**Hand-over after the visit: self-driving C-arm gantry for angiography**

The customer fits out hybrid operating rooms and orders about 60 a year, each for one hospital room. They need a robotic C-arm gantry that drives over the floor on wheels, guided by laser. It images at the table, clears the floor for open surgery, and then finds the same beam position again within 2 mm.

**Room.** The ceiling is at 3.0 m and the isocentre 1,120 mm above the floor. What stands on the floor may take 2.0 x 1.4 m and weigh 1,100 kg. Generator, cooler and image computers stand outside. Their leads come through the ceiling, and none may lie on the floor. Supply is 48 V DC, 100 A, 160 A peak.

**Imaging.** It carries an X-ray tube (48 kg, 200 mm diameter), a collimator (15 kg) and a 410 mm detector (21 kg). The focal spot lies 820 mm from the isocentre.
- Angles: at least 100° and 90° round the patient's length, and 40° toward head and feet.
- Speeds with nobody near: 35°/s and 18°/s.
- The detector closes in by at least 250 mm, at 80 mm/s.
- At isocentre height, 950 mm beyond the beam toward the head stays free, 300 mm to each side of the table's middle.
- It must approach from the head end or either side with the beam staying on the same spot.

**People.** Staff will stand on anything low beside the table: allow 150 kg. Where tube, detector or vehicle leads a movement, a touch must stop it before its padding is used up. No single failure in a drive may let anything sink toward the patient. After a power cut, staff must get it off the table. Surfaces are wiped with disinfectant daily. IEC 60601-1 and 60601-2-43 apply.

**Our means.** Machining, sheet metal, welding, printing, painting and electrical assembly in house; suppliers for castings, forgings, mouldings, formed plastics, extrusions, gears, heat treatment, springs, cables and circuit boards.

**Design reasoning**

**Keeping the head end free**

I set the origin on the floor under the isocentre, with the vehicle toward the patient's head (+x). The free space at the head decides the layout. A C in the plane of the beam closes that space with its own back, so it would need an inner radius of 950 mm. With 115 mm of section its lower part would pass 1,120 - 1,065 = 55 mm over the floor, where the vehicle's leg has to stand. I therefore put the C beside the beam, its middle plane 515 mm to one side, and hold it by a cranked arm. The space now runs almost 1,100 mm to the hub cover, and the carrier's cover stays 379 mm from the table's middle.

The price is twist. Tube end and detector end, budgeted at 90 and 60 kg, hang 515 mm beside the C: 150 x 9.81 x 0.515 = 758 N m. With the beam upright, side rollers 277 mm apart in height take this as 2.7 kN each; with the C rolled over I estimate up to 5 kN, against 9 kN static. How far the beam wanders on the detector has to be measured and calibrated.

**A vehicle that turns about the patient**

The vehicle must swing while the beam stands still. Four omnidirectional wheels could do it, but their small rollers collect dirt and load the floor at points. I use two steered, driven wheels at the rear and two castors in front. The steering axes lie 1,570 mm behind the isocentre and 350 mm to each side, so a circle about the beam needs steering angles of 90 ± 13°. The range is ±135°.

Each 250 mm wheel has a 400 W servo and a 50:1 gearbox: 400 / 314 x 50 x 0.8 = 51 N m, or about 810 N of push for the pair. Rolling at 2% of 950 kg takes 190 N. Steering uses 200 W through 40:1 and a 5:1 gear pair, for 102 N m.

The leg is low and forked, because the tube housing hangs between its toes. Its plastic cover lies on a 5 mm steel tread. Its longest span is 340 mm, between the ribs at the fork: with 150 kg there, a strip 100 mm wide sees 1,470 x 340 / 4 / 417 = 300 MPa, and S355 yields at 355.

Tipping is worst sideways, with the wheels steered inward, when the support line comes within 290 mm of the middle. Even with the whole arm counted in the C's plane, the two pull to one side with only (90 + 130) x 0.515 = 113 kg m. Against that stand 915 x 0.29 = 265 kg m. That is on a level floor; the tilted floor of IEC 60601-1, with the arm rolled, needs the height of the centre of mass and must be worked out before release. Six bolted plates add 35 kg low at the rear as trim; the check doesn't rest on them.

**Turning the arm and the C**

About 370 kg hang on the roll bearing. With the beam upright, arm, C, tube end and detector end give 130 x 0.2 + 90 x 0.84 + 90 x 1.36 + 60 x 1.43 = 310 kg m, or 3.0 kN m. Over a mean diameter of 295 mm that is 2 x 3.04 / 0.295 = 21 kN, plus 3.6 kN of weight, and the crossed-roller ring of 210 x 380 x 40 holds 281 kN static. Its size comes from the bore, through which all leads for the C pass.

The C alone needs 90 x 9.81 x 0.515 = 455 N m to roll. With the carrier I estimate 700 N m or more, still to be measured; rolled to one side, the heavier tube end adds to it. A 1 kW servo through 80:1 and 96/20 teeth gives 1,000 / 314 x 384 x 0.8 = 978 N m, and reaches 47°/s at 3,000 rpm. I limit it to 40. A load above 978 N m would need a larger servo and gearbox. The output shaft is splined and the servo's hub keyed, since both hold the arm up.

The C is a hollow aluminium extrusion, 150 x 115 mm, bent and then milled. Rollers would dent aluminium, so they run on hard steel tracks let into its side grooves. For the orbit a curved rack would put greased open teeth over the patient. I choose a toothed belt, 50 mm wide, that lies on the C's back and is clamped at both ends. A 750 W servo drives it at about 790:1, for 1,130 N m with an efficiency of 0.6. My estimate of the worst load is 508 N m.

A torn belt would let the C run away, so a second belt, 20 mm wide, turns a brake of its own. It sees 508 / 0.79 = 640 N, or 20 N m at its pulley, and the brake holds 35.

The detector rides on two profile rails with a 16 x 5 ball screw over a 300 mm stroke. Its 200 W servo and 2:1 belt give about 1,280 N against 60 x 9.81 = 589 N. A safety nut backs up the nut. A 1.3 N m brake on the screw itself holds 1.3 x 2π / 0.005 = 1,630 N if the belt fails.

**Leads without a floor cable**

A battery vehicle would still need high-voltage leads to the tube. They come through the ceiling instead, along a self-supporting chain, down a curved mast and through the roll bore. The chain swivels at both ends and bends to a radius of 400 mm. Its end on the mast rides against two springs, and a hard pull trips switches. A corrugated hose crosses from arm to C, and its elbows swivel, since fixed ones would stop the orbit. In the detector lift, leads up to 10 mm thick run in a cable carrier of radius 100.

The navigation scanner looks out above 2.3 m, over people's heads. The seven servos draw 78 A rated and 156 A with all at peak; the 24 V side adds up to 8.

**Stopping softly**

Contact mats, edges and bumpers line the detector's face and rim, the carrier's mouths, the vehicle's foot and its back. The tube's covers float on eight sprung contact mounts. A touch starts a controlled stop under power; the brakes then close before torque goes off, so that the arm can't drop. Capacitive sensors on detector, tube and floor bumpers allow full speed only while nobody is within 100 mm of them. Otherwise roll and orbit creep at 5°/s, the lift at 30 mm/s and the vehicle at 80 mm/s. I estimate that a touch then runs on 2.5 mm into 10 mm mats at the detector, 5 of 8 at the tube and 6 of 19 on the floor.

**Making 60 a year**

Chassis and column are laser-cut S355, welded. Deck and bearing wall carry the bearing seats, so they are separate milled plates, screwed on after welding. Arm and tube arm are sand-cast aluminium: hollow, curved and too few for dies. The large covers are vacuum-formed flame-retardant ABS, which asks for draft and even walls. Small hollow parts are printed in PA12. Gearboxes, servos, bearings, rollers, rails, chain and imaging parts are bought.

Assembly starts with the chassis, its trim plates and wheels, then roll bearing, electronics, mast, arm and the carrier's inner cheek. The C goes in with its tube end and tracks, then the outer cheek closes the carrier. Lift, chain and covers follow. For service the arm's two back panels come off first, then the two body covers sideways, and the collimator's cap is held by magnets.

**Check against the brief**

Four changes below are not yet in the model that follows: the leg's third rib, the added touch sensing, the second holding paths and the missing seals. Each protects people, so all four hold up its release.

- Floor space: met, at most 1.80 x 1.25 m over the bumpers.
- Mass: met on an estimate of 950 kg; to be weighed.
- Ceiling: met; the chain's hood tops out at 2,870 mm.
- Isocentre and focal distance: met, 1,120 and 820 mm.
- Angles: met axis by axis, 117° and 105°, 50° and 45°; combined poses close to the leg are to be tested.
- Speeds: 40°/s and 20°/s by the sums; roll to be tested once its load is measured.
- Detector: met, 300 mm at 90 mm/s.
- Free head end: met with the beam upright, almost 1,100 mm; with the beam tilted or turned, the detector itself can reach into that space. Whether it must stay free in those views too is a question for the customer, still open.
- Approach about the beam: met by the steering; the chain's reach is to be tested in each room.
- Clearing the floor for surgery: not shown; a parking place, and a way there that the chain can follow, must be laid out for each room.
- Finding the beam within 2 mm: to be tested.
- Supply: met at rated load, 86 A; all drives at peak together would need 164 A, so the controls must stagger them.
- No lead on the floor: met.
- 150 kg on the leg: to be tested; the sum leaves only 18% to the yield point at the fork, too little for a step. A third rib midway must halve that span. The longest is then 234 mm, along each toe between its two ribs, with 1,470 x 234 / 4 / 417 = 206 MPa.
- Touch: **missed** on part of the machine, to be tested on the rest. Lift housing, arm and mast have no contact sensing. They need contact edges with proximity electrodes wherever they lead a movement, as deep as their run-on at creep speed asks, which is still to be worked out.
- Single failure: **missed**. Orbit and lift survive a failed belt, motor or brake, but the orbit's two belts share their end anchors. The lift has one ball screw, but wherever the weight draws the detector toward the patient, it only pushes on the screw: 589 N on a core of about 13 mm, or 133 mm², is 589 / 133 = 4.4 MPa, so with its safety nut it needs no second. In roll, one pinion, gearbox and brake hold the arm; a second pinion with its own brake is the first thing I would add. The holding belt also needs end anchors of its own.
- Power cut: a battery frees the wheels, sets them straight and raises the detector. Roll and orbit stay braked, since the unbalanced C would fall. The pull by hand is to be tested.
- Cleaning: smooth painted covers, but the lift's bellows are pleated, the hose is corrugated, and only the seams of tube housing and body are sealed. The other covers' seams need seals too; whether pleats and corrugations wipe clean, disinfectant resistance and both standards are to be tested.

design.py (build123d, millimetres) builds the pieces and their assembly, and ends with product, the parts list, where each made piece names the folder of its shop programs. Its other words: bodies: what moves as one, the first standing still; joins: how the copies of a body hold; joints: a tree, each at 0 in the pose drawn; stops: copies that meet at the end of a range; couples: gears, screws, belts and cables; rolls: how it runs on the floor; springs: their two ends; cables: drawn only; order: each copy with the way it comes from, and how far; show: about six seconds of the product at work; along: threaded on before the wire is fixed; slings: cloth or cord fast to two bodies; yearly: how many are made in a year; spec: the ratings, loads, sizes and flows of such a product; drives: what moves each axis; tools: tool points with their payload; tolerances: datums, sizes and fits that matter, by piece. Part 1 of 7:

FILE: design.py
"""Laser-guided angiography gantry on wheels: vehicle, cranked arm, offset C, detector lift, cable mast and overhead chain."""

import contextlib
import functools
import math

from build123d import *


# ---------------------------------------------------------------- axes
ISO = 1120  # isocentre over the floor
FOCUS = ISO - 820  # focal spot
FACE = ISO + 470  # detector face, lift at the top
ROLL_RANGE, ORBIT_RANGE, LIFT_STROKE, STEER_RANGE = (-117, 105), (-45, 50), 300, (-135, 135)
C_Y, C_HALF, C_IN, C_OUT = -515, 75, 680, 795  # the C: middle plane, half width, radii
C_FROM, C_TO = -64, 90  # its ends, in degrees up from the roll axis
HEAD_X, HEAD_Z, CHAIN_HEADING = 910, 2530, -4  # mast swivel, and the top of the mast
POST_X = 1668  # scanner post

# ---------------------------------------------------------------- covers
WALL, BODY_WALL, SEAM, SLIT, BOND = 3, 4, 2, 3, 0.15
FALSE_SEAM = 1  # depth of a joint line where two parts are made as one
SKIRT, NOSE_X, BODY_HALF, LOBE_HALF, SEAM_DRAFT = 30, 1268, 270, 602, 0.08
# z, nose x, three corners (x, y) of the front, flat side from x to x, half width, rear corner (x, y), rear x and z
BODY_ROWS = [(0, 1150, 1155, 150, 1290, 160, 1335, 390, 1375, 1720, LOBE_HALF, 1885, 420, 1965, 0),
             (130, 1150, 1155, 142, 1292, 152, 1336, 388, 1378, 1720, 596, 1884, 414, 1962, 140),
             (232, 1160, 1170, 122, 1298, 136, 1340, 382, 1384, 1720, 584, 1880, 400, 1958, 299),
             (305, 1279, 1281, 74, 1318, 135, 1344, 372, 1392, 1720, 562, 1876, 380, 1954, 447),
             (385, 1308, 1312, 70, 1326, 138, 1350, 352, 1402, 1722, 522, 1874, 345, 1950, 627),
             (470, 1312, 1316, 70, 1325, 138, 1350, 315, 1410, 1730, 452, 1880, 295, 1950, 800),
             (535, 1306, 1310, 70, 1317, 135, 1334, 245, 1380, 1810, 318, 1908, 232, 1954, 900),
             (585, 1298, 1302, 70, 1308, 130, 1316, 208, 1352, 1864, 274, 1936, 198, 1964, 946),
             (760, 1291, 1295, 70, 1300, 130, 1307, 205, 1346, 1898, BODY_HALF, 1978, 195, 2002, 1022),
             (1060, 1290, 1294, 70, 1299, 130, 1306, 205, 1345, 1922, BODY_HALF, 2005, 195, 2028, 1085),
             (1300, 1290, 1294, 70, 1299, 130, 1306, 205, 1345, 1922, BODY_HALF, 2003, 195, 2026, 1135),
             (1362, 1300, 1304, 69, 1309, 127, 1317, 198, 1356, 1906, 260, 1984, 186, 2008, 1176),
             (1404, 1336, 1340, 56, 1346, 104, 1356, 162, 1392, 1836, 212, 1900, 148, 1925, 1272),
             (1424, 1380, 1384, 32, 1390, 62, 1402, 96, 1432, 1728, 124, 1766, 92, 1780, 1397),
             (1438, 1392, 1395, 25, 1400, 50, 1410, 80, 1440, 1712, 100, 1740, 80, 1747, 1438),
             (1464, 1394, 1397, 24, 1402, 49, 1412, 78, 1442, 1710, 98, 1738, 78, 1745, 1464)]
COLLAR_Z, HUB_OPENING, CAP_TOP, CAP_RING = 1450, 330, 1436, 45  # the top cap ends on this ring of the body
GRIP_PANEL = [(1785, 1268, 12), (1935, 1198, 200), (2005, 1135, 40), (1950, 938, 20), (1850, 1075, 400)]
GRIP_POCKET = [(1822, 1228, 20), (1972, 1138, 30), (1940, 985, 18), (1872, 1085, 200)]
GRIP_FLOOR, GRIP_KEYS = 170, [(1905, 1138), (1932, 1085)]  # upper keys: wheel release; lower keys: reset (left) and back-off (right)
BODY_SCREWS = [(1490, 880), (1490, 1220), (1740, 1010), (1740, 1170)]
LEG_FOOT = [(505, 0), (490, 130), (370, 270), (265, 390), (310, 515), (480, 520), (620, 330), (720, 150), (850, 140), (1150, 138), (1290, 186), (1380, 280), (1420, 0)]
LEG_TOP = [(555, 0), (540, 140), (420, 290), (335, 390), (355, 455), (450, 455), (560, 300), (660, 90), (850, 62), (1150, 62), (1280, 22), (1350, 20), (1370, 0)]
LEG_ROWS = [(0, 0), (0.1, 0.55), (0.22, 0.82), (0.48, 0.955), (0.8, 0.995), (1, 1)]  # share of the way inward, and upward
LEG_X, LEG_Z, LEG_SLOPE = 400, 148, 0.17  # the leg's top plane
LEG_GROOVE, LEG_GROOVE_WIDE, LEG_GROOVE_DEEP, LEG_SCREWS = [(20, -385), (198, 0), (20, 385)], 6, 1.2, [(380, 0), (760, 0)]  # in that plane
BUMPER_RIBS = [(22, 9), (35, 19), (48, 12), (62, 19), (75, 12), (88, 18), (102, 6)]  # height, stand-off
REAR_BUMPER, REAR_BUMPER_WIDE, REAR_BUMPER_T, REAR_LEAD_X, REAR_LEAD = (1050, 1130), 130, 19, 2015, (110, 1090)  # across the back, where it leads when the gantry reverses
MAST_HALF = 88
MAST_ROWS = [(1410, 1410, 1680), (1600, 1394, 1670), (1840, 1340, 1634), (2070, 1228, 1524), (2300, 1036, 1346), (2520, 796, 1104)]  # z, front, rear
BOSS_REAR, BOSS_TOP, BOSS_HALF, STOP_AT = 1720, 1880, 66, (1652, 1638)
STOP_HOLE = 22.3  # IEC 60947-5-1 push button
MAST_SCREWS, LIGHT_SPAN, LIGHT_LEAD, HEAD_LIGHT_Z = [(1545, 1510), (1225, 2255)], (1478, 2476), (874, 2450), 34
BOWL_Z, BOWL_HIGH, BOWL_FLOOR, BOWL_RIM, BOWL_SCREWS = HEAD_Z - 28, 72, 176, 218, [(0, -116), (0, 116)]
HOOD_TAIL, HOOD_Z = 530, 2591
HOOD_ROWS = [(2570, -220, 220, 106), (2650, -196, 204, 101), (2735, -126, 166, 96), (2802, -20, 122, 92), (2852, 130, 90, 84), (2868, 240, 64, 64), (2870, 290, 44, 44)]  # z, front, half widths
HOOD_SCREWS, HOOD_SIDE, HOOD_SIDE_SCREW = [(400, 0), (470, 0)], 104, [(495, 2616)]
TUBE_SEAM_Z, TUBE_TILT, TUBE_ROOF, TUBE_FLOOR, BEAM_WINDOW = 262, 7, 545, 64, 160
# height on the beam, front, rear, half width, corner, its rounding, slope
TUBE_UPPER = [(245, -420, 385, 262, 200, 0.2, 0.123), (305, -400, 368, 254, 190, 0.19, 0.123), (385, -290, 322, 228, 140, 0.1, 0.09), (465, -244, 266, 196, 96, 0.03, 0.035),
              (528, -222, 222, 174, 72, 0, 0), (543, -211, 209, 164, 68, 0, 0), (TUBE_ROOF, -196, 194, 150, 62, 0, 0)]
TUBE_LOWER = [(279, -417, 383, 262, 200, 0.2, 0.123), (195, -402, 370, 254, 195, 0.2, 0.085), (114, -350, 325, 234, 175, 0.2, 0.03), (72, -262, 250, 192, 135, 0.2, 0),
              (TUBE_FLOOR, -200, 200, 150, 100, 0.2, 0)]
CAP_LONG, CAP_WIDE, CAP_HIGH, CAP_GAP, ROOF_SCREWS = 404, 312, 38, 10, [(x, y) for x in (-130, 130) for y in (-55, 55)]
CAP_SEAT = TUBE_ROOF + 0.2  # the magnets stand a little proud
# The tube's covers float as one on eight sprung contact mounts, so that a touch anywhere on them stops the drives
MOUNT_D, MOUNT_HIGH, ELECTRODE_WIDE, NOSE_ELECTRODE, ROOF_ELECTRODE, TUBE_JUNCTION_Z = 24, 30, 30, 16, 485, 425
SEAL_SQUEEZE, PORT_SEAL, DRAINS = 0.7, 10, [(-60, 0), (60, 0)]  # what gets past the seals runs out of the bowl
CAP_FRAME_T, CAP_LEAD, MAGNET_D, CAP_MAGNETS = 2, (0, -118), 20, [(x, y) for x in (-160, 160) for y in (-88, 88)]  # the cap lifts off for service
DET_HALF, DET_SEAM, DET_SLOPE, DET_TOP = 272, FACE + 100, 0.08, FACE + 180
DET_ROWS = [(DET_SEAM - 12, DET_HALF + 1, 0), (DET_TOP - 34, DET_HALF - 3, 0.06), (DET_TOP - 6, DET_HALF - 20, DET_SLOPE), (DET_TOP, DET_HALF - 50, DET_SLOPE)]  # z, half width, slope
LIFT_X, LIFT_BACK, LIFT_FRONT, LIFT_HALF = -68, -351, -138, 150
LIFT_ROWS = [(LIFT_BACK - 12, LIFT_HALF + 13, 1692, 2360), (-330, LIFT_HALF + 11, 1693.5, 2358.5), (-298, LIFT_HALF + 8, 1695, 2357), (-280, LIFT_HALF - 2, 1696, 2356),
             (-245, LIFT_HALF - 5, 1698, 2353), (-185, LIFT_HALF - 12, 1702, 2338), (-146, LIFT_HALF - 44, 1716, 2270), (LIFT_FRONT, LIFT_HALF - 80, 1746, 2180)]  # y, half width, bottom, top
FLARE_ROWS = [(1770, 112, 52), (1795, 104, 30), (1830, 94, 15), (1875, 80, 6), (1930, 60, 1.5)]  # the housing's foot: z, half width, stand-off from its front
BACK_PANEL, HEAD_SEAM = (-115, 64, 2330), (-150, 140)  # joint lines: round the lift's back panel, and along the head cover
NECK_D, NECK_BORE, NECK_PLATE, NECK_LONG = 100, 88, 4, 4.5  # each elbow swivels on a neck
ARM_HALF, HUB_R, HUB_X, HUB_FACE, CRANK_END = 168, 215, 1284, 1100, -375
HUB_ROWS = [(1298, HUB_R + 1, ARM_HALF + 2), (1225, HUB_R - 7, ARM_HALF - 2), (1158, 190, ARM_HALF - 6), (1118, 168, 154), (1102, 144, 136), (HUB_FACE, 118, 114)]  # x, hub radius, half height
HUB_SCREWS, CRANK_SCREWS = [(-60, -80), (-60, 80)], [(-360, 12), (-290, 12)]
CARRIER_HALF, CARRIER_IN, CARRIER_MOUTH, CARRIER_FROM, CARRIER_TO = 136, 730, 812, -16, 35
CARRIER_LINE = [(742, 520, 70), (850, 400, 300), (945, ARM_HALF, 70), (1282, ARM_HALF, 45), (1282, -ARM_HALF, 45), (915, -ARM_HALF, 70), (848, -243, 45)]  # x, height over the roll axis, radius
CARRIER_SCREWS, CARRIER_SEAM, CARRIER_SEAM_DEEP, BLEND_R = [(745, 440), (830, -150), (1010, 95), (1010, -95)], 1193, 12, 55
# stations of the tube arm, from the C's end: middle (y, z), heading, half width, half height, corner
TUBE_ARM_REACH, TUBE_ARM_END, TUBE_PORT, PORT_Y = 372, -325, 224, -266
COLLAR_BORE = TUBE_PORT + 4  # the collar floats with the covers, clear of the arm
TUBE_ARM_ROWS = [(0, -50, 0, 74, 56, 22), (0, 70, 0, 74, 56, 22), (-8, 205, 10, 78, 62, 30), (-55, 322, 45, 84, 76, 50),
                 (-135, 368, 80, 92, 92, 66), (-215, TUBE_ARM_REACH, 90, 95, 95, 70), (-375, TUBE_ARM_REACH, 90, 95, 95, 70)]
TUBE_ARM_CAP, DRAW_HOLE = [(4, 70), (4, 80.5), (42, 78), (52, 75), (52, 64)], (26, 44)
RUB_STRIP_Z, RUB_STRIP_END, TUBE_VENTS = -16, -170, [(-150, 22), (-138, 22)]  # from the tube cover's seam
# Six tabs tie the tube's covers together across their seam, and keep its seal squeezed
TAB_WIDE, TAB_T, TAB_FOOT, TAB_LAP, INSERT_D, INSERT_LONG = 24, 8, 9, 15, 6, 6
SEAM_SCREWS_X, SEAM_SCREW_Z, NOSE_SCREW_Z = (150, RUB_STRIP_END + 6), RUB_STRIP_Z, -28
TUBE_ARM_WALLS = [(24, 14), (22, 14), (13, 13), (12, 12), (14, 14), (22, 22), (33, 33)]
TUBE_ARM_BEAD = [(0, 4), (200, 4), (200, 600), (-200, 600), (-200, TUBE_ARM_REACH), (-55, 322)]  # where a bead runs along its parting
HOSE_D, HOSE_Y, ELBOW_X, ELBOW_HOLE, ELBOW_BEND, SADDLE_R, SADDLE_ANGLE, SADDLE_LEAN = 122, -724, 1160, 110, 66, 658, 11, 28
CHAIN_Z, CHAIN_HIGH, CHAIN_HALF, CHAIN_START, CHAIN_RUN, CHAIN_R, CHAIN_BACK = 2606, 226, 56, 330, 1960, 400, 540
CHAIN_LINKS, CHAIN_BAND, CHAIN_WIDE, CHAIN_PIN, PEG_R, PEG_D = 10, 14, 84, 30, 29, 10  # links in the bend
CEILING, CEILING_NECK_D, CEILING_COVER_HIGH, CEILING_SCREWS, LOOP_D, LOOP_R, LOOP_Z = 3000, 200, 38, [(x, y) for x in (-130, 130) for y in (-130, 130)], 100, 230, 2520

# ---------------------------------------------------------------- bought drive parts
PITCH = {3: 0.5, 4: 0.7, 5: 0.8, 6: 1, 8: 1.25, 10: 1.5, 12: 1.75, 16: 2}
CLEAR = {3: 3.4, 4: 4.5, 5: 5.5, 6: 6.6, 8: 9, 10: 11, 12: 13.5, 16: 17.5}
HEAD = {3: 5.5, 4: 7, 5: 8.5, 6: 10, 8: 13, 10: 16, 12: 18, 16: 24}  # ISO 4762
SUNK_HEAD, SUNK_BY = 2.24, 0.2  # ISO 10642: the head in diameters, and how far it lies under the face
KEY = {10: (3, 3, 1.8, 16), 14: (5, 5, 3, 20), 19: (6, 6, 3.5, 20), 20: (6, 6, 3.5, 32), 22: (6, 6, 3.5, 32)}  # DIN 6885: width, height, depth in the shaft, length
SPLINES, SPLINE_CORE, SPLINE_D, SPLINE_WIDE = 6, 26, 32, 6  # ISO 14, on the roll gearbox
KEY_PLAY, BACKLASH, DOWEL_SEAT = 0.3, 0.15, 7.96
FLANGE = {60: (50, 70, 14, 30), 80: (70, 90, 19, 35)}  # servo flanges: pilot, bolt circle, shaft, its length
SERVO = {200: (60, 72), 400: (60, 96), 750: (80, 104), 1000: (80, 126)}  # watts: flange, length
KEYED_FLANGE = 80  # roll and orbit hold the C up: their clamping hubs have a key too, opposite the slit
BRAKE_LONG, ENCODER_LONG, GEARBOX_FLANGE = 36, 30, 12
# body, length, flange, bolt circle, bolt, nose, its length, shaft, its length, servo flange
GEARBOX = {"Steering": (80, 105, 100, 115, 6, 60, 20, 20, 53, 60), "Roll": (120, 170, 140, 165, 10, 90, 45, 32, 42, 80), "Orbit": (100, 130, 120, 140, 8, 70, 48, 22, 61, 80)}
# bore, outside, width, holes, inner circle, outer circle, bolt
RING = {"Steering": (115, 240, 28, 12, 139, 217, 8), "Roll": (210, 380, 40, 16, 240, 350, 12), "Swivel": (115, 240, 28, 6, 139, 217, 8)}
SWIVEL_PROUD, LEAD = 6, 5
RATIO = {"Wheel": 50, "Steering": 40, "Roll": 80, "Orbit": 40}
STOP_POST = {"Lift": (20, 40, 8), "Swivel": (16, 28, 8)}  # diameter, length, thread
STOP_PAD = 3

# ---------------------------------------------------------------- vehicle
PLATE, DECK_Z, KEEL_Y, CROSS_Z, CROSS_T = 20, 344, 70, 96, 25
DECK_TOP, DECK_HALF = DECK_Z + PLATE, 480
STEER_X, STEER_Y, WHEEL_R, WHEEL_IN, WHEEL_WIDE, WHEEL_WEB, WHEEL_BOLTS = 1570, 350, 125, 45, 80, 75, 80
STEER_MODULE, STEER_TEETH, STEER_PINION, STEER_GEAR_Z, STEER_ANGLE = 2.5, 100, 20, 290, 28.8
CASTOR_X, CASTOR_Y, CASTOR_R, CASTOR_TRAIL, CASTOR_BOLTS = 412, 400, 37.5, 26, 64
COLUMN_X, COLUMN_T, COLUMN_HALF, COLUMN_SIDE, COLUMN_TOP, COLUMN_REAR = 1380, 25, 196, 20, 1335, 1850
ROLL_SEAT, GEAR_WALL_X = COLUMN_X + 3, 1495
FRONT_HALF, FRONT_TOP = COLUMN_HALF + COLUMN_SIDE + 9, 2 * ISO - COLUMN_TOP
COLUMN_TIES = [(y, ISO + z) for y in (-170, 170) for z in (-185, -150, 150, 185)]  # holes for cable ties
# Deck and bearing wall carry the bearings' seats: they are milled, and then screwed to the welded spine and column.
# The wall's seat is milled across both column sides after welding; only then are the holes for wall and deck drilled, reamed and tapped.
SIDE_Y, STEER_SEAT, KEEL_BOLTS, SIDE_BOLTS, FRONT_BOLTS = COLUMN_HALF + COLUMN_SIDE / 2, 2, (1430, 1560, 1690, 1770, 1830), (1440, 1560, 1680, 1770, 1825), (-160, 0, 160)
WALL_BOLTS, WALL_DOWELS = [(s * SIDE_Y, ISO + z) for s in (-1, 1) for z in (-190, -95, 0, 110, 190)], [(s * SIDE_Y, ISO + 55) for s in (-1, 1)]
ROLL_MODULE, ROLL_TEETH, ROLL_PINION, ROLL_GEAR_LONG, ROLL_FACE = 3, 96, 20, 83, 36
ROLL_DROP = ROLL_MODULE * (ROLL_TEETH + ROLL_PINION) / 2
ROLL_TRIP, ROLL_OVERRUN, SWITCH_GAP = 1, 6, 2  # degrees past the range: the switches trip, the buffers are met; braking takes 3
DOG_IN, DOG_OUT, DOG_HALF, DOG_T, DOG_PIN, ROLL_PAD_R, ROLL_PAD_D, ROLL_PAD_LONG = 98, 137, 28, 25, 12, 112, 24, 30
GEAR_WALL_EARTH, HUB_LID_EARTH, CRADLE_EARTH = (150, 100), (85, 0), (0, 150)
# Rubber rests stand close behind the skirts: a knock on a bumper goes into the chassis, and not into the covers' screws.
COVER_RESTS, FRONT_RESTS, KEEL_TAIL, TAIL_REST_Z = (1500, 1610), [(-205, 400), (205, 400)], 1902, 70
CROSS_LINE = [(550, 130, 100), (350, 366, 30), (350, 454, 30), (456, 454, 30), (665, 130)]
# Staff step on the leg: its cover lies on a steel tread, which is screwed onto ribs of the chassis.
TREAD_LINE = [(158, 115, 150), (-58, 408, 35), (-15, 453, 30), (80, 402, 100), (253, 125, 150), (400, 64, 300), (800, 42, 10)]
TREAD_T, RIB_T, SPINE_RIB, SPINE_RIB_Y, SPINE_RIB_HIGH, SPINE_RIB_SCREWS = 5, 10, (300, 790), 35, 30, (330, 740)
CROSS_RIBS = {"Fork": (170, 524, 620, 170), "Toe": (400, 360, 470, 50)}  # y, from x to x, its screw along the tread
BALLAST_PLATES, BALLAST_BOLTS = 3, [(1810, 120), (1810, 270)]
TRAY_X, TRAY_Z, TRAY_HIGH, TRAY_T, TRAY_LEG = 1700, 400, 440, 3, 40
TRAY_SCREWS = [(TRAY_X + 24, TRAY_Z + z) for z in (260, 410)]
DRIVES_AT = [(50 * k, 345) for k in range(-3, 4)]
COMPUTER_AT, BOARD_AT, TERMINALS_AT, CONTACTORS_AT = (-150, 181), (38, 181), [(125, 55), (-125, 55)], [(35, 55), (-35, 55)]
ON_TRAY = [("Navigation computer", COMPUTER_AT), *((name, at) for name, row in (("Terminal block", TERMINALS_AT), ("Contactor", CONTACTORS_AT), ("Servo drive", DRIVES_AT)) for at in row)]
ON_DECK = [("Battery", (0, 1505)), ("Converter", (0, 1647)), ("Rescue switch", (-148, 1550)), ("Proximity controller", (148, 1550))]
BOARD_LONG, BOARD_WIDE, BOARD_T = 290, 136, 1.6
BOARD_HOLES = [(x, y) for x in (-139, 0, 139) for y in (-62, 62)]
BOARD_PLUGS = {**{f"drive {k}": (x, 58) for k, x in enumerate((-116, -83, -50, 22, 53.5, 85, 118.5), 1)}, "screw brake": (-26, 58), "holding brake": (-14, 58), "left stop": (-114, 12), "right stop": (-114, -4),
               "supply": (-126, -58), "precharge": (-112, -58), "contactor 2": (-94, -58), "contactor 1": (-75, -58), "left bumper": (-50, -58), "right bumper": (-21, -58),
               "detector": (24, -58), "tube": (57, -58), "left grip": (84, -58), "right grip": (112, -58), "computer": (-136, 0), "proximity": (14, -30),
               "leg bumper": (-16, -44), "left rear": (10, -44), "right rear": (29, -44), "carrier": (48, -44), "rescue": (67, -44),
               "left roll limit": (136, -33), "right roll limit": (136, -11), "left pull": (136, 11), "right pull": (136, 33)}
# width, height, depth, distance between the two screws
BOXES = {"Servo drive": (44, 140, 110, 156), "Navigation computer": (60, 100, 110, 116), "Converter": (90, 64, 50, 80), "Battery": (130, 150, 100, 166), "Contactor": (54, 64, 80, 80), "Terminal block": (105, 64, 40, 80),
         "Rescue switch": (54, 90, 70, 106), "Proximity controller": (54, 100, 60, 116)}

# ---------------------------------------------------------------- mast and chain
MAST_X, MAST_TUBE, MAST_WALL, MAST_RISE, MAST_BEND, MAST_R, MAST_RUN = 1545, 120, 5, 180, 42, 900, 390
MAST_FOOT = COLUMN_TOP + 2 * PLATE
CLEAT_X, CLEAT_SCREWS, TWIST_X, TWIST_Z = 1665, [(0, -66), (0, 66)], 1830, 1270  # the harness is held only here: it twists in a loop to the arm, and up the whole mast
MAST_BOLTS = [(x, y) for x in (-90, 0, 90) for y in (-90, 0, 90) if x or y]
HEAD_BOLTS = [(x, y) for x in (-68, 68) for y in (-40, 40)]
SWIVEL_SEAT, SWIVEL_T, SWIVEL_PILOT, ENCODER_BORE = 15, 10, 2, 266
SWIVEL_HIGH, SWIVEL_HUB = SWIVEL_SEAT + RING["Swivel"][2] + SWIVEL_PROUD, 168
SWIVEL_Z = HEAD_Z + SWIVEL_HIGH - SWIVEL_PILOT
SWIVEL_TOP, SWIVEL_STOP_R = SWIVEL_Z + SWIVEL_T, 170
ROD_Y, ROD_Z, ROD_D, ROD_FROM, ROD_TO, GUIDE_LONG, GUIDE_T, CHEEK_T = 102, 42.5, 12, -68, 174, 100, 25, 4
PULL_TRIP, PULL_TRAVEL = 8, 65  # the vehicle stops within 42 of the trip
PULL_RAIL_X, PULL_RAIL_LONG, PULL_RAIL_HOLES = 34, 200, (-90, -30, 30, 90)
BRACKETS, BRACKET_FOOT = [Pos(ROD_FROM, 0), Pos(ROD_TO + CHEEK_T, 0)], 28
BRACKET_SCREWS, GUIDE_SCREWS = [(-20, -11), (-20, 11)], [(x, y) for x in (-25, 25) for y in (-16, 16)]
GUIDE_X, GUIDE_BOLTS = ROD_FROM + GUIDE_LONG / 2, (-38, 0, 38)
CHAIN_SCREWS = [(x, CHAIN_Z + z) for x in (CHAIN_START + 25, CHAIN_START + 150) for z in (45, 180)]
FORK_Z, POST_D, POST_TOP, SCANNER_RISE, CUP_TOP, CUP_R = 1740, 40, 2092, 95, 2324, 128
PIVOT_Z, PIVOT_R, PIVOT_FLOOR, PIVOT_RIM, PIVOT_TURN, PIVOT_STOP = 2800, 250, 2578, 2870, 125, 27  # its stops keep the chain off the hanging loop
PIVOT_POST_D, PIVOT_POSTS = 16, [(x, y) for x in (-143, 143) for y in (-143, 143)]  # its cover hangs on them

# ---------------------------------------------------------------- arm and C
HUB_D, HUB_BORE, HUB_FRONT, HUB_FLANGE = 310, 268, 1138, 30
HUB_BACK, HUB_SEAT, HUB_PILOT = ROLL_SEAT - RING["Roll"][2], 284, RING["Roll"][0] - 0.1
CRANK_X, CRANK_DEEP, CRANK_HALF, CHEEK_IN = 1195, 140, 132, C_HALF + 3
CHEEK_OUT = CHEEK_IN + PLATE
CRANK_BOLTS = [(CRANK_X + x, z) for x in (-44, 44) for z in (-112, 112)]
CRANK_DOWELS = [(CRANK_X, 122), (CRANK_X, -122)]
PLUG_WAY, PLUG_WAY_TO = 54, 112  # on each side of the orbit gearbox a high-voltage plug passes
BEAM_FROM, BEAM_TO, BEAM_Z, BEAM_T, BEAM_BOLTS, BEAM_DOWELS = 900, 1240, 137, 25, (915, 985, 1060, 1110), (950,)
TAIL_BOLTS = (1175, 1215)  # they tie the beams to the cheeks between the crank's bolts
HORN_AT, BELT_GUARD_SCREWS = (790, 360), [(x, z) for x in (1076, 1112) for z in (-62, 62)]
TRACK_R, TRACK_T, TRACK_WIDE, GROOVE_FLOOR, GROOVE_WIDE, TRACK_LIP = 754, 6, 20, 53, 53.2, 1.5  # each track lies behind a lip, and between the end stops
SIDE_TRACK_T, SIDE_TRACK_WIDE, SIDE_SHIM, ROLLER_WASHER, ROLLER_THROW, IDLER_THROW = 2, 28, 1, 2, 1, 2
ROLLERS = [(TRACK_R + 0.5 * s, a) for s, a in ((1, -11.25), (-1, -7.75), (-1, 24.25), (1, 27.75))]  # each bears on one track
SIDE_ROLLERS, SIDE_BLOCK_R, GUARDS, END_STOPS, BELT_CLAMPS = (-2.5, 19), 749, (-13.5, 30), (-61.4, 83), (-61.5, 87.5)
# Two belts lie side by side on the C. One drives it; the other turns a brake with an encoder. Either holds the C's worst 508 N m (640 N) alone
BELTS, BELT_BED = {"Orbit": (50, 14), "Holding": (20, -29)}, 78  # width, and place across the C
BELT_T, BELT_FLOOR, PULLEY_R, PULLEY_TEETH, IDLER_R, IDLER_HALF, IDLER_ANGLE = 5.6, 789.6, 40, 32, 60, 45, 4.75  # HTD 8M; steel cords ask for back idlers of 120
HOLD_X, HOLD_D, HOLD_HIGH, HOLD_BOSS, HOLD_BOLTS, HOLD_SHAFT, HOLD_R, HOLD_TEETH, HOLD_LONG = 992, 130, 35, 56, 110, 14, 30, 24, 26
EDGE_WIDE, EDGE_T, CARRIER_JUNCTION, CARRIER_LEADS = 25, 10, (1020, 100), (950, 66)  # contact edges round the carrier's mouths
IDLER_AT = BELT_FLOOR + 2 * BELT_T + IDLER_R
CLAMP_SCREWS, STOP_SCREWS = [(u, w) for u in (-14, 14) for w in (-50, 50)], [(-11, 0), (11, 0)]
CLAMP_HALF, CLAMP_SIDE, ANCHOR_T, CLAMP_T, BELT_BACK, ANCHOR_TEETH = 26, 58, 8, 4, 2, [8 * k - 20 for k in range(6)]
C_MID, C_INLET = (C_IN + C_OUT) / 2, 90
END_BOLTS = [(r - C_MID, s * w) for r, w in ((696, 60), (772, 38)) for s in (-1, 1)]
END_DOWELS = [(715 - C_MID, s * 61) for s in (-1, 1)]
TUBE_ARM_BOLTS = [(r - C_MID, s * 62) for r in (743, 765) for s in (-1, 1)]
TUBE_Z, TUBE_R, CRADLE_X, CLAMP_Y, PORT_Z = FOCUS - 60, 100, 115, 118, 375
CRADLE_Y = C_Y - TUBE_ARM_END
CRADLE_SCREWS = [(s * CRADLE_X, TUBE_Z + z) for s in (-1, 1) for z in (-95, -65)]
SADDLE_DOWELS, TUBE_PINS = [(s * CRADLE_X, TUBE_Z - 35) for s in (-1, 1)], [(s * CRADLE_X, 0) for s in (-1, 1)]
PORT_BOLTS = [(x, y) for x in (-60, 60) for y in (-100, 100)]

# ---------------------------------------------------------------- detector lift
LIFT_Z, HEAD_PLATE, SLIDE_Y, SLIDE_T, SLIDE_HALF = 1880, 25, -296, 15, 115
RAIL_X, RAIL_Z, RAIL_LONG, CARRIAGE_HIGH, CARRIAGE_PITCH = 92, 2040, 500, 30, 39
RAIL_HOLES = [60 * k for k in range(-4, 5)]  # size 20 rail: M5 at 60
CARRIAGE_HOLES = [(x, y) for x in (-18, 18) for y in (-16, 16)]
YOKE_Y = SLIDE_Y - CARRIAGE_HIGH - PLATE
SCREW_X, SCREW_Y, SCREW_FROM, SCREW_TO, LIFT_CENTRES = LIFT_X - 20, -245, 1850, 2230, 98.7
NUT_Z, MOTOR_PLATE_Z, LIFT_BELT_Z = 1875, 2262, 2284
NUT_HOLES = (45, 135, 225, 315)
BRAKE_Z, BRAKE_D, BRAKE_HIGH, BRAKE_COIL, SCREW_END, SCREW_FLAT = 1808, 56, 42, 20, 1774, 4  # the second brake, on the screw itself
YOKE_BOLTS = [(-HEAD_PLATE / 2, LIFT_Z + z) for z in (-60, -20, 20, 60)]
NUT_ARM_SCREWS = [(SCREW_X + x, NUT_Z + 12.5) for x in (-14, 14)]
PANEL_HALF, PANEL_TOP, GUSSET_X = 235, FACE + 80, 60
PANEL_BOLTS = [(x, y) for x in (-190, 190) for y in (-190, 190)]
TRAY_BOLTS = [(x, y) for x in (-220, 220) for y in (-220, 220)]
GUSSET_FEET, GUSSET_BACK, TOP_SCREWS_Y = (-200, -60, 100), (1725, 1765), 60
BACK_SCREWS = [(LIFT_X + x, z) for x in (-100, 100) for z in (1735, 2312)]
SLOT_FROM, SLOT_TO, SLOT_TOP, HATCH_TOP, HATCH_SCREWS = -62, 3, LIFT_Z + LIFT_STROKE + 125, 1745, [(-50, 1720), (-26, 1720)]  # the hatch stays 39 under the head cover
HOUSING_SCREWS, LIFT_CABLE_X, LIFT_OUTLET = [(LIFT_X + x, 1822) for x in (-60, 60)], -43, 1758
# The four leads, all rated for cable carriers, cross the stroke side by side in a carrier whose bend rolls in front of the screw and the belt.
DUCT_Y, DUCT_WIDE, DUCT_HIGH, DUCT_R, DUCT_Z, DUCT_END, DUCT_EAR = -206, 42, 16, 100, 1867, 24, 20
DUCT_ENDS = [(LIFT_X - DUCT_R, DUCT_Z), (LIFT_X + DUCT_R, DUCT_Z + LIFT_STROKE / 2)]  # on the nut arm, on the slide
DUCT_SCREWS = [(x + math.copysign(DUCT_EAR, LIFT_X - x), z + v) for x, z in DUCT_ENDS for v in (6, 18)]  # both ears lie inside the loop
DUCT_INLET_R, DUCT_INLET_Z = 40, HOUSING_SCREWS[0][1] + 14  # the leads' fixed bend into the carrier, and its foot over the housing's standoff
LEAD_BRACKET_SCREWS = [(SCREW_X + x, NUT_Z + 19) for x in (-17, 17)]


# ---------------------------------------------------------------- sketches, planes and holes
LOW = (Align.CENTER, Align.CENTER, Align.MIN)
FLIP = Rot(180, 0, 0)


def polar(r, angle):
    return r * math.cos(math.radians(angle)), r * math.sin(math.radians(angle))


def circle_of(d, count, start=0, about=(0, 0)):
    return [(about[0] + x, about[1] + y) for x, y in (polar(d / 2, start + 360 * k / count) for k in range(count))]


def level(z):
    return Plane.XY.offset(z)


def side(y, z=0):
    """The plane of a side view at y: u is x, v is z, and its normal points to -y."""
    return Plane((0, y, z), (1, 0, 0), (0, -1, 0))


def front(x, z=0):
    """The plane of an end view at x: u is y, v is z, and its normal points to +x."""
    return Plane((x, 0, z), (0, 1, 0), (1, 0, 0))


def radial(r, angle):
    """The plane that touches a circle about z: u runs round it, v along z, and its normal points outward."""
    return Plane((*polar(r, angle), 0), (*polar(1, angle + 90), 0), (*polar(1, angle), 0))


def outline(corners, plane=Plane.XY):
    """A sketch through corners (u, v) or (u, v, radius)."""
    way = 1 if sum(a[0] * b[1] - a[1] * b[0] for a, b in zip(corners, corners[1:] + corners[:1])) > 0 else -1
    with BuildSketch() as flat:
        with BuildLine():
            Polyline([c[:2] for c in corners[::way]], close=True)
        make_face()
        for c in corners:
            if len(c) > 2:
                fillet(flat.vertices().sort_by_distance((*c[:2], 0))[0], c[2])
    return plane * flat.face()


def oblong(u0, u1, v0, v1, *radius):
    return [(u0, v0, *radius), (u1, v0, *radius), (u1, v1, *radius), (u0, v1, *radius)]


def both_sides(half):
    return half + [(c[0], -c[1], *c[2:]) for c in half[::-1]]


def block(x0, x1, y0, y1, z0, z1, mode=Mode.ADD):
    with Locations(((x0 + x1) / 2, (y0 + y1) / 2, (z0 + z1) / 2)):
        Box(abs(x1 - x0), abs(y1 - y0), abs(z1 - z0), mode=mode)


def within(frame, plane=Plane.XY):
    return Plane(frame * plane.location)


def spots(plane, points):
    return [plane.location * Pos(*p) for p in points]


def placed(at, points):
    return [tuple((at * Pos(*p)).position)[:2] for p in points]


def pins(plane, points, d, length, mode=Mode.ADD):
    """Cylinders that start on a plane and run along its normal, or against it if the length is negative."""
    with Locations(*spots(plane.offset(length / 2), points)):
        Cylinder(d / 2, abs(length), mode=mode)


def holes(plane, points, d, depth):
    pins(plane, points, d, depth, Mode.SUBTRACT)


def sunk_holes(plane, points, bolt, depth, sink):
    """Clearance holes with counterbores for cap screws."""
    holes(plane, points, CLEAR[bolt], depth)
    holes(plane, points, HEAD[bolt] + 2, math.copysign(sink, depth))


def countersunk_holes(plane, points, bolt, depth):
    """Clearance holes against a plane's normal, in which countersunk heads lie just under the face."""
    with Locations(*spots(plane, points)):
        CounterSinkHole(CLEAR[bolt] / 2, SUNK_HEAD * bolt / 2 + SUNK_BY, depth, 90)


def turned(profile, mode=Mode.ADD, arc=360):
    """Revolves corners (r, z) about z."""
    revolve(outline(profile, Plane.XZ), Axis.Z, arc, mode=mode)


def gear_outline(module, teeth, plane):
    """Involute teeth of 20 degrees, the first on +x."""
    pitch = module * teeth / 2
    base, root, tip = pitch * math.cos(math.radians(20)), pitch - 1.25 * module, pitch + module
    roll = lambda r: math.degrees(math.tan(math.acos(base / r)) - math.acos(base / r))
    half = lambda r: 90 / teeth - math.degrees(BACKLASH / 2 / pitch) + roll(pitch) - roll(max(r, base))
    radii = [max(root, base) + (tip - max(root, base)) * k for k in (0, 0.45, 1)]
    edges = []
    for a in (360 * k / teeth for k in range(teeth)):
        for s in (-1, 1):
            edges.append(Edge.make_three_point_arc(*(polar(r, a + s * half(r)) for r in radii)))
            if root < base:
                edges.append(Edge.make_line(polar(root, a + s * half(root)), polar(base, a + s * half(base))))
        edges.append(Edge.make_three_point_arc(*(polar(tip, a + s * half(tip)) for s in (-1, 0, 1))))
        edges.append(Edge.make_three_point_arc(*(polar(root, a + b) for b in (half(root), 180 / teeth, 360 / teeth - half(root)))))
    face = Face(Wire(edges))
    return plane * (face if face.normal_at().Z > 0 else -face)


def keyway(shaft, length):
    wide, high, deep, _ = KEY[shaft]
    block(0, shaft / 2 + high - deep + KEY_PLAY, -wide / 2, wide / 2, 0, length, Mode.SUBTRACT)


def spline_star(tip_play=0.0, flank_play=0.0):
    """The corners of the splines, which stand out of their round core."""
    tip, half = SPLINE_D / 2 + tip_play, SPLINE_WIDE / 2 + flank_play
    tooth = [(tip, -half), (tip, half), (half / math.tan(math.pi / SPLINES), half)]
    return [p for k in range(SPLINES) for p in placed(Rot(0, 0, 360 * k / SPLINES), tooth)]


CENTRE = [(0, 0)]
ORBIT = side(C_Y, ISO)  # the C's middle plane
LOWER_END, UPPER_END = (Plane((*polar(C_MID, a), 0), (*polar(1, a), 0), (*polar(1, a + turn), 0)) for a, turn in ((C_FROM, -90), (C_TO, 90)))
END_PLATE = 15
TUBE_ARM = ORBIT.location * LOWER_END.offset(END_PLATE).location
TUBE_ARM_AT = tuple((TUBE_ARM * Pos(0, TUBE_ARM_END, TUBE_ARM_REACH)).position)[::2]
LEG_PLANE = Plane((LEG_X, 0, LEG_Z), (1, 0, LEG_SLOPE), (-LEG_SLOPE, 0, 1))
TUBE_SEAM = Pos(0, 0, TUBE_SEAM_Z) * Rot(0, -TUBE_TILT, 0)
DET_PLANE = Plane((0, 0, DET_TOP), (1, 0, 0), (0, DET_SLOPE, 1))
SWIVEL = Pos(HEAD_X, 0, 0) * Rot(0, 0, CHAIN_HEADING)
PIVOT = SWIVEL * Pos(CHAIN_RUN - CHAIN_BACK, 2 * CHAIN_R, 0)
ROOM = PIVOT * Rot(0, 0, -PIVOT_TURN)


# ---------------------------------------------------------------- sculpted skins
def loop(corners, per=3):
    """Points on the smooth closed curve (a cubic B-spline) that lies inside these corners."""
    n, out = len(corners), []
    for i in range(n):
        for t in (k / per for k in range(per)):
            weights = ((1 - t) ** 3, 3 * t**3 - 6 * t * t + 4, -3 * t**3 + 3 * t * t + 3 * t + 1, t**3)
            out.append(tuple(sum(w * corners[(i + j - 1) % n][a] for j, w in enumerate(weights)) / 6 for a in range(3)))
    return out


def faired(rows, count):
    """Rows at even steps, on fair curves that follow the given ones and never overshoot them."""
    steps = [math.dist(a, b) ** 0.5 for a, b in zip(rows, rows[1:])]
    rates = [[(v - u) / h for u, v in zip(a, b)] for a, b, h in zip(rows, rows[1:], steps)]
    slopes = [rates[0], *([2 * p * q / (p + q) if p * q > 0 else 0 for p, q in zip(a, b)] for a, b in zip(rates, rates[1:])), rates[-1]]
    out = []
    for i in range(count):
        s, k = i * sum(steps) / (count - 1), 0
        while k < len(steps) - 1 and s > steps[k]:
            s, k = s - steps[k], k + 1
        t, h = s / steps[k], steps[k]
        out.append([(1 + 2 * t) * (1 - t) ** 2 * a + t * (1 - t) ** 2 * h * p + t * t * (3 - 2 * t) * b + t * t * (t - 1) * h * q for a, b, p, q in zip(rows[k], rows[k + 1], slopes[k], slopes[k + 1])])
    return [out[0], *([(a + 2 * b + c) / 4 for a, b, c in zip(*near)] for near in zip(out, out[1:], out[2:])), out[-1]]


def net(section, rows, wall=0.0, count=30, per=3, shut=(False, False)):
    """The rings of points of a skin, moved in by wall along its normals. A shut end stays flat; past an open end the room inside runs on a little."""
    rings = [[Vector(*p) for p in loop(section(*row), per)] for row in faired(rows, count)]
    if not wall:
        return rings
    n, middles, out = len(rings[0]), [sum(ring, Vector()) / len(ring) for ring in rings], []
    for i, ring in enumerate(rings):
        before, after = rings[max(i - 1, 0)], rings[min(i + 1, count - 1)]
        normals = []
        for j, p in enumerate(ring):
            along = sum((v.normalized() for v in (after[j] - p, p - before[j]) if v.length), Vector())
            normals.append((ring[(j + 1) % n] - ring[j - 1]).cross(along).normalized())
        out.append(normals)
    step = wall * math.copysign(1, sum(v.dot(p - middles[count // 2]) for v, p in zip(out[count // 2], rings[count // 2])))
    out = [[p - v * step for p, v in zip(ring, normals)] for ring, normals in zip(rings, out)]
    for end, closed in zip((0, -1), shut):
        ring = rings[end]
        inward = (ring[n // 3] - ring[0]).cross(ring[2 * n // 3] - ring[0]).normalized()
        inward *= math.copysign(1, inward.dot(middles[3 if end == 0 else -4] - middles[end]))
        depth = wall if closed else -math.copysign(0.5, wall)
        ways = [inward if closed else (q - p).normalized() for p, q in zip(ring, rings[1 if end == 0 else -2])]
        out[end] = [p + w * ((depth - inward.dot(p - middles[end])) / inward.dot(w)) for p, w in zip(out[end], ways)]
    return out


def lofted(rings, ruled=False):
    """A solid through rings of points."""
    return Solid.make_loft([Wire([Edge.make_spline(ring, periodic=True, parameters=list(range(len(ring) + 1)))]) for ring in rings], ruled)


def box_corners(a0, a1, b0, b1, r, bulge=0.0, rounding=0.0):
    """Corners for loop() of a rectangle with round corners and crowned sides."""
    a, b, k = (a0 + a1) / 2, (b0 + b1) / 2, r * rounding
    return [(a1, b1 - r), (a1 - k, b1 - k), (a1 - r, b1), (a, b1 + bulge), (a0 + r, b1), (a0 + k, b1 - k), (a0, b1 - r), (a0 - bulge, b),
            (a0, b0 + r), (a0 + k, b0 + k), (a0 + r, b0), (a, b0 - bulge), (a1 - r, b0), (a1 - k, b0 + k), (a1, b0 + r), (a1 + bulge, b)]


def mirrored(half):
    return half + [(x, -y) for x, y in half[-2:0:-1]]


def body_section(z, nose, x1, y1, x2, y2, x3, y3, side0, side1, half, x4, y4, rear, rear_z):
    lobe = 0.11 * max(half - BODY_HALF, 0)  # the wheel lobes are round, the flanks flat
    plan = [(nose, 0), (x1, y1), (x2, y2), (x3, y3), (side0, half - lobe), (side0 + 85, half), (side1 - 110, half), (side1, half - 1.4 * lobe), (x4, y4), (rear - 10, 0.45 * y4), (rear, 0)]
    past_seam = [(x + math.copysign(SEAM_DRAFT * min(y, 90), x - STEER_X), -y) for x, y in plan[-2:0:-1]]  # only the right half is used; it keeps its draft up to the seam
    return [(x, y, z + (rear_z - z) * (max(x - 1400, 0) / (rear - 1400)) ** 2) for x, y in plan + past_seam]


def leg_top(x):
    return LEG_Z + LEG_SLOPE * (x - LEG_X)


def leg_section(inward, upward):
    plan = [(a + (c - a) * inward, b + (d - b) * inward) for (a, b), (c, d) in zip(LEG_FOOT, LEG_TOP)]
    return [(x, y, 15 + upward * (leg_top(x) - 15)) for x, y in mirrored(plan)]


def mast_section(z, front, rear):
    run = rear - front
    plan = [(front - 3, 0), (front + 3, 42), *((front + run * k, MAST_HALF) for k in (0.16, 0.34, 0.6, 0.75, 0.81)), (front + run * 0.83, 72), (front + run * 0.88, 66), (rear - 2, 38), (rear + 3, 0)]
    return [(x, y, z) for x, y in mirrored(plan)]


def hood_section(z, front, half, tail):
    middle = front + half
    plan = [(front - 0.07 * half, 0), (front + 0.13 * half, 0.63 * half), (middle - 0.33 * half, 1.02 * half), (middle + 0.33 * half, 1.02 * half),
            (middle + 0.95 * half, 0.3 * half + 0.7 * tail), (440, tail), (540, tail), (640, tail), (650, 0)]
    return [(x, y, z) for x, y in mirrored(plan)]


def tube_section(z, front, rear, half, corner, rounding, slope):
    return [(x, y, z + slope * x) for x, y in box_corners(front, rear, -half, half, corner, 3, rounding)]


def detector_section(z, half, slope):
    return [(x, y, z - slope * y) for x, y in box_corners(-half, half, -half, half, 55)]


def lift_section(y, half, bottom, top):
    return [(LIFT_X + x, y, z) for x, z in box_corners(-half, half, bottom, top, 48)]


def hub_section(x, r, half):
    plan = [(1.07 * r, 0), (0.87 * r, 0.63 * r), (0.33 * r, 1.02 * r), (-0.33 * r, 1.02 * r), (-150, half), (-230, half), (-380, half), (-480, half), (-490, 0)]
    return [(x, y, z) for y, z in mirrored(plan)]


def tube_arm_section(y, z, heading, wide, high, corner):
    c, s = polar(1, heading)
    return [(v, y + u * c, z + u * s) for u, v in box_corners(-wide, wide, -high, high, corner, 3, 0.62 * max(corner / high - 0.4, 0))]


TUBE_ARM_CORE = [(y, z, turn, wide - a, high - b, corner * (high - b) / high) for (y, z, turn, wide, high, corner), (a, b) in zip(TUBE_ARM_ROWS, TUBE_ARM_WALLS)]
SKINS = {"body": (body_section, BODY_ROWS, 60, False), "leg": (leg_section, LEG_ROWS, 18, True), "mast": (mast_section, MAST_ROWS, 18, False),
         "hood": (hood_section, HOOD_ROWS, 22, True), "tube upper": (tube_section, TUBE_UPPER, 30, True), "tube lower": (tube_section, TUBE_LOWER, 18, True),
         "detector": (detector_section, DET_ROWS, 14, True), "lift": (lift_section, LIFT_ROWS, 26, True), "hub": (hub_section, HUB_ROWS, 18, True),
         "tube arm": (tube_arm_section, TUBE_ARM_ROWS, 19, False), "tube arm core": (tube_arm_section, TUBE_ARM_CORE, 19, False)}


def rings_of(name, wall=0):
    section, rows, count, shut = SKINS[name]
    return net(section, rows, wall, count, shut=(False, shut))


@functools.cache
def skin(name, wall=0):
    """The outer body of a cover, or with a wall the room inside it."""
    return lofted(rings_of(name, wall))


# ---------------------------------------------------------------- covers
def drafted(plan, plane, high, draft, radius, wall):
    """A drafted body with a round edge at its far end, or with a wall the room inside it."""
    with BuildPart() as part:
        extrude(plane * plan, high, taper=draft)
        fillet(part.faces().sort_by(Axis(plane.origin, plane.z_dir))[-1].edges(), radius)
        if wall:
            offset(amount=-wall)
    return part.part


@functools.cache
def carrier_body(wall=0):
    with BuildSketch() as plan:
        add(outline([polar(680, CARRIER_FROM), polar(680, CARRIER_TO), *CARRIER_LINE]))
        with Locations(Rot(0, 0, 180)):
            Circle(CARRIER_IN - 8, mode=Mode.SUBTRACT)
        fillet(plan.vertices().sort_by_distance((0, 0, 0))[:2], 32)
    return drafted(plan.face(), level(-14), CARRIER_HALF + 14, 2, 22, wall)


@functools.cache
def boss_body(wall=0):
    return drafted(outline(oblong(1540, BOSS_REAR + 2, 1390, BOSS_TOP + 2, 20)), side(14), BOSS_HALF + 14, 3, 12, wall)


def cap_body(wall=0):
    return drafted(outline(oblong(-CAP_LONG / 2, CAP_LONG / 2, -CAP_WIDE / 2, CAP_WIDE / 2, 55)), level(-14), CAP_HIGH + 14, 5, 20, wall)


def tray_body(wall=0):
    return drafted(outline(oblong(-DET_HALF, DET_HALF, -DET_HALF, DET_HALF, 40)), level(-14), DET_SEAM - FACE + 14, 2, 10, wall)


def pivot_body(wall=0):
    plan = both_sides([(-PIVOT_R, PIVOT_R, PIVOT_R - 20), (110, PIVOT_R, 500), (640, 90, 50)])
    return drafted(outline(plan), level(-14), PIVOT_RIM + 14 - PIVOT_FLOOR, 3, 20, wall)


def bowl_body(wall=0):
    with BuildPart() as part:
        turned([(0, 0), (BOWL_FLOOR, 0, 14), (BOWL_RIM - 2, 56, 16), (BOWL_RIM + 1, BOWL_HIGH + 14), (0, BOWL_HIGH + 14)])
        if wall:
            offset(amount=-wall)
    return part.part


def other_hand(shape, plane=Plane.XZ):
    with BuildPart() as part:
        mirror(shape, plane)
    return part.part


def with_spigot(body, spigot, plane, radius):
    """The part of a body above a plane, with a spigot blended into it."""
    with BuildPart() as part:
        add(body)
        add(spigot)
        split(bisect_by=plane)
        on_spigot = lambda edge: all(spigot.shell().distance_to(edge @ t) < 0.01 for t in (0.3, 0.7))
        fillet(part.faces().filter_by(GeomType.BSPLINE).edges().filter_by(on_spigot), radius)
    return part.part


def vehicle_body(wall=0):
    with BuildPart() as rim:  # round the roll axis; it reaches into the arm's covers
        pins(front(NOSE_X - 20, ISO), CENTRE, HUB_OPENING + 2 * (BODY_WALL - wall), 80)
    return with_spigot(skin("body", wall), rim.part, Plane.ZX.offset(SEAM / 2 - 5 * wall), 12 + wall)


@functools.cache
def make_right_body_cover():
    with BuildPart() as part:
        add(vehicle_body())
        block(NOSE_X, 2100, -100, 700, SKIRT, COLLAR_Z, Mode.INTERSECT)
        add(vehicle_body(BODY_WALL), mode=Mode.SUBTRACT)
        extrude(outline(GRIP_POCKET, side(300)), 200, mode=Mode.SUBTRACT)
        holes(side(BODY_HALF + 5), BODY_SCREWS, CLEAR[6], 15)
        holes(front(REAR_LEAD_X + 10), [REAR_LEAD], CLEAR[4], -30)
    return part.part


def make_left_body_cover():
    return other_hand(make_right_body_cover())


def make_seam_seal(end):
    """Foam tape on the right cover's edge, at the front (0) or the rear (-1). The left cover squeezes it by a quarter."""
    edges = make_right_body_cover().faces().filter_by(Plane.XZ).sort_by(SortBy.AREA)[-2:]
    with BuildPart() as part:
        extrude(edges.sort_by(Axis.X)[end], SEAM + SEAL_SQUEEZE, dir=(0, -1, 0))
    return part.part


def top_cap_plan():
    """The top cap's edge from above: arcs along one ring of the body."""
    ring = [(p.X, p.Y) for p in rings_of("body")[CAP_RING]]
    edge = lambda a, b, c: Edge.make_line(a, c) if math.dist(a, b) + math.dist(b, c) - math.dist(a, c) < 0.01 else Edge.make_three_point_arc(a, b, c)
    return Face(Wire([edge(ring[k - 2], ring[k - 1], ring[k]) for k in range(0, len(ring), 2)]))


@functools.cache
def make_right_top_cap():
    with BuildPart() as part:  # in halves, bonded to the body covers
        extrude(top_cap_plan(), CAP_TOP, dir=(0, 0, 1))
        block(NOSE_X, 2100, SEAM / 2, 700, 1100, COLLAR_Z, Mode.INTERSECT)
        add(skin("body", -WALL - BOND), mode=Mode.INTERSECT)
        add(skin("body", -BOND), mode=Mode.SUBTRACT)
    return part.part


def make_left_top_cap():
    return other_hand(make_right_top_cap())

@functools.cache
def make_right_grip():
    with BuildPart() as behind:  # what lies behind the panel, round the pocket
        add(skin("body", -BOND))
        extrude(Face(outline(GRIP_POCKET, side(300)).outer_wire().offset_2d(-1)), 305 - GRIP_FLOOR, dir=(0, -1, 0), mode=Mode.SUBTRACT)
    with BuildPart() as part:
        extrude(outline(GRIP_PANEL, side(300)), 160)
        add(skin("body", -5), mode=Mode.INTERSECT)
        add(behind.part, mode=Mode.SUBTRACT)
        extrude(Face(outline(GRIP_POCKET, side(310)).outer_wire().offset_2d(-6)), 310 - GRIP_FLOOR, dir=(0, -1, 0), mode=Mode.SUBTRACT)
        holes(side(GRIP_FLOOR), GRIP_KEYS, STOP_HOLE, 5)
    return part.part


def make_left_grip():
    return other_hand(make_right_grip())


def leg_groove():
    with BuildSketch(LEG_PLANE.offset(-LEG_GROOVE_DEEP)) as groove:
        SlotArc(Edge.make_three_point_arc(*LEG_GROOVE), LEG_GROOVE_WIDE)
    return groove.sketch


def make_leg_cover():
    with BuildPart() as part:
        add(skin("leg"))
        block(0, NOSE_X - SEAM, -700, 700, SKIRT, 500, Mode.INTERSECT)
        add(skin("leg", WALL), mode=Mode.SUBTRACT)
        extrude(leg_groove(), WALL, dir=LEG_PLANE.z_dir, mode=Mode.SUBTRACT)
        holes(LEG_PLANE.offset(2), LEG_SCREWS, CLEAR[6], -10)
    return part.part


def bumper(name, stations):
    """The three-ribbed profile, laid along the foot of a cover."""
    rings, sections = rings_of(name), []
    for j in stations:
        foot, out = Vector(rings[0][j].X, rings[0][j].Y), (rings[0][j - 1] - rings[0][j + 1]).cross(Vector(0, 0, 1)).normalized()
        at = lambda z, proud: foot + out * proud + Vector(0, 0, z)
        wall = [(ring[j].Z, (ring[j] - foot).dot(out) + BOND) for ring in rings]
        on_wall = lambda z: next(at(z, p + (q - p) * (z - a) / (b - a)) for (a, p), (b, q) in zip(wall, wall[1:]) if b > z)
        ribs = [at(*rib) for rib in BUMPER_RIBS]
        back = [ribs[-1], *(on_wall(z) for z, _ in BUMPER_RIBS[::-2]), ribs[0]]
        sections.append(Wire([Edge.make_spline(ribs[k:k + 3], parameters=[0, 1, 2]) for k in (0, 2, 4)] + [Edge.make_line(*ends) for ends in zip(back, back[1:])]))
    return Solid.make_loft(sections)


@functools.cache
def make_right_bumper():
    with BuildPart() as part:
        add(bumper("body", range(4, 32)))
        block(NOSE_X, 2100, SEAM / 2, 700, 0, 200, Mode.INTERSECT)
    return part.part


def make_left_bumper():
    return other_hand(make_right_bumper())


@functools.cache
def make_right_rear_bumper():
    with BuildPart() as part:
        block(1900, 2100, SEAM / 2, REAR_BUMPER_WIDE, *REAR_BUMPER)
        add(Pos(REAR_BUMPER_T, 0) * skin("body"), mode=Mode.INTERSECT)
        add(skin("body", -BOND), mode=Mode.SUBTRACT)
    return part.part


def make_left_rear_bumper():
    return other_hand(make_right_rear_bumper())


def make_leg_bumper():
    with BuildPart() as part:
        add(bumper("leg", range(-31, 32)))
        block(0, NOSE_X - SEAM, -700, 700, 0, 200, Mode.INTERSECT)
    return part.part


@functools.cache
def make_left_mast_cover():
    with BuildPart() as part:
        add(skin("mast"))
        add(boss_body())
        block(700, 1800, -200, -SEAM / 2, COLLAR_Z - 18, BOWL_Z - 1, Mode.INTERSECT)
        add(skin("mast", WALL), mode=Mode.SUBTRACT)
        add(boss_body(WALL), mode=Mode.SUBTRACT)
        holes(level(BOSS_TOP + 10), [(POST_X, 0)], POST_D + 4, -30)
        holes(side(-BOSS_HALF - 2), [STOP_AT], STOP_HOLE, -10)
        holes(side(-MAST_HALF - 2), MAST_SCREWS, CLEAR[6], -10)
        holes(front(*LIGHT_LEAD).offset(-15), CENTRE, CLEAR[6], 35)
    return part.part


def make_right_mast_cover():
    return other_hand(make_left_mast_cover())


def make_mast_light():
    rows = [r for r in faired(MAST_ROWS, 18) if LIGHT_SPAN[0] - 70 < r[0]]
    with BuildPart() as part:
        add(lofted([loop([(x + u, v, z) for u, v in box_corners(-13, 30, -33, 33, 16, 2)], 1) for z, x, _ in rows]))
        extrude(outline(oblong(-36, 36, *LIGHT_SPAN, 30), front(700)), 1100, mode=Mode.INTERSECT)
        add(skin("mast", -BOND), mode=Mode.SUBTRACT)
    return part.part


BOWL_OPENING, HEAD_LIGHT_ARC, HEAD_LIGHT_GAP = both_sides([(-85, 41, 20), (-49, 77, 20), (150, 77, 20)]), 118, 22


def make_head_bowl():
    with BuildPart() as part:
        add(bowl_body())
        block(-300, 300, -300, 300, -1, BOWL_HIGH, Mode.INTERSECT)
        add(bowl_body(WALL), mode=Mode.SUBTRACT)
        extrude(outline(BOWL_OPENING, level(-1)), 10, mode=Mode.SUBTRACT)
        holes(level(0), BOWL_SCREWS, CLEAR[6], WALL)
        holes(side(250), [(0, HEAD_LIGHT_Z)], CLEAR[6], 500)  # leads of the lights
    return part.part
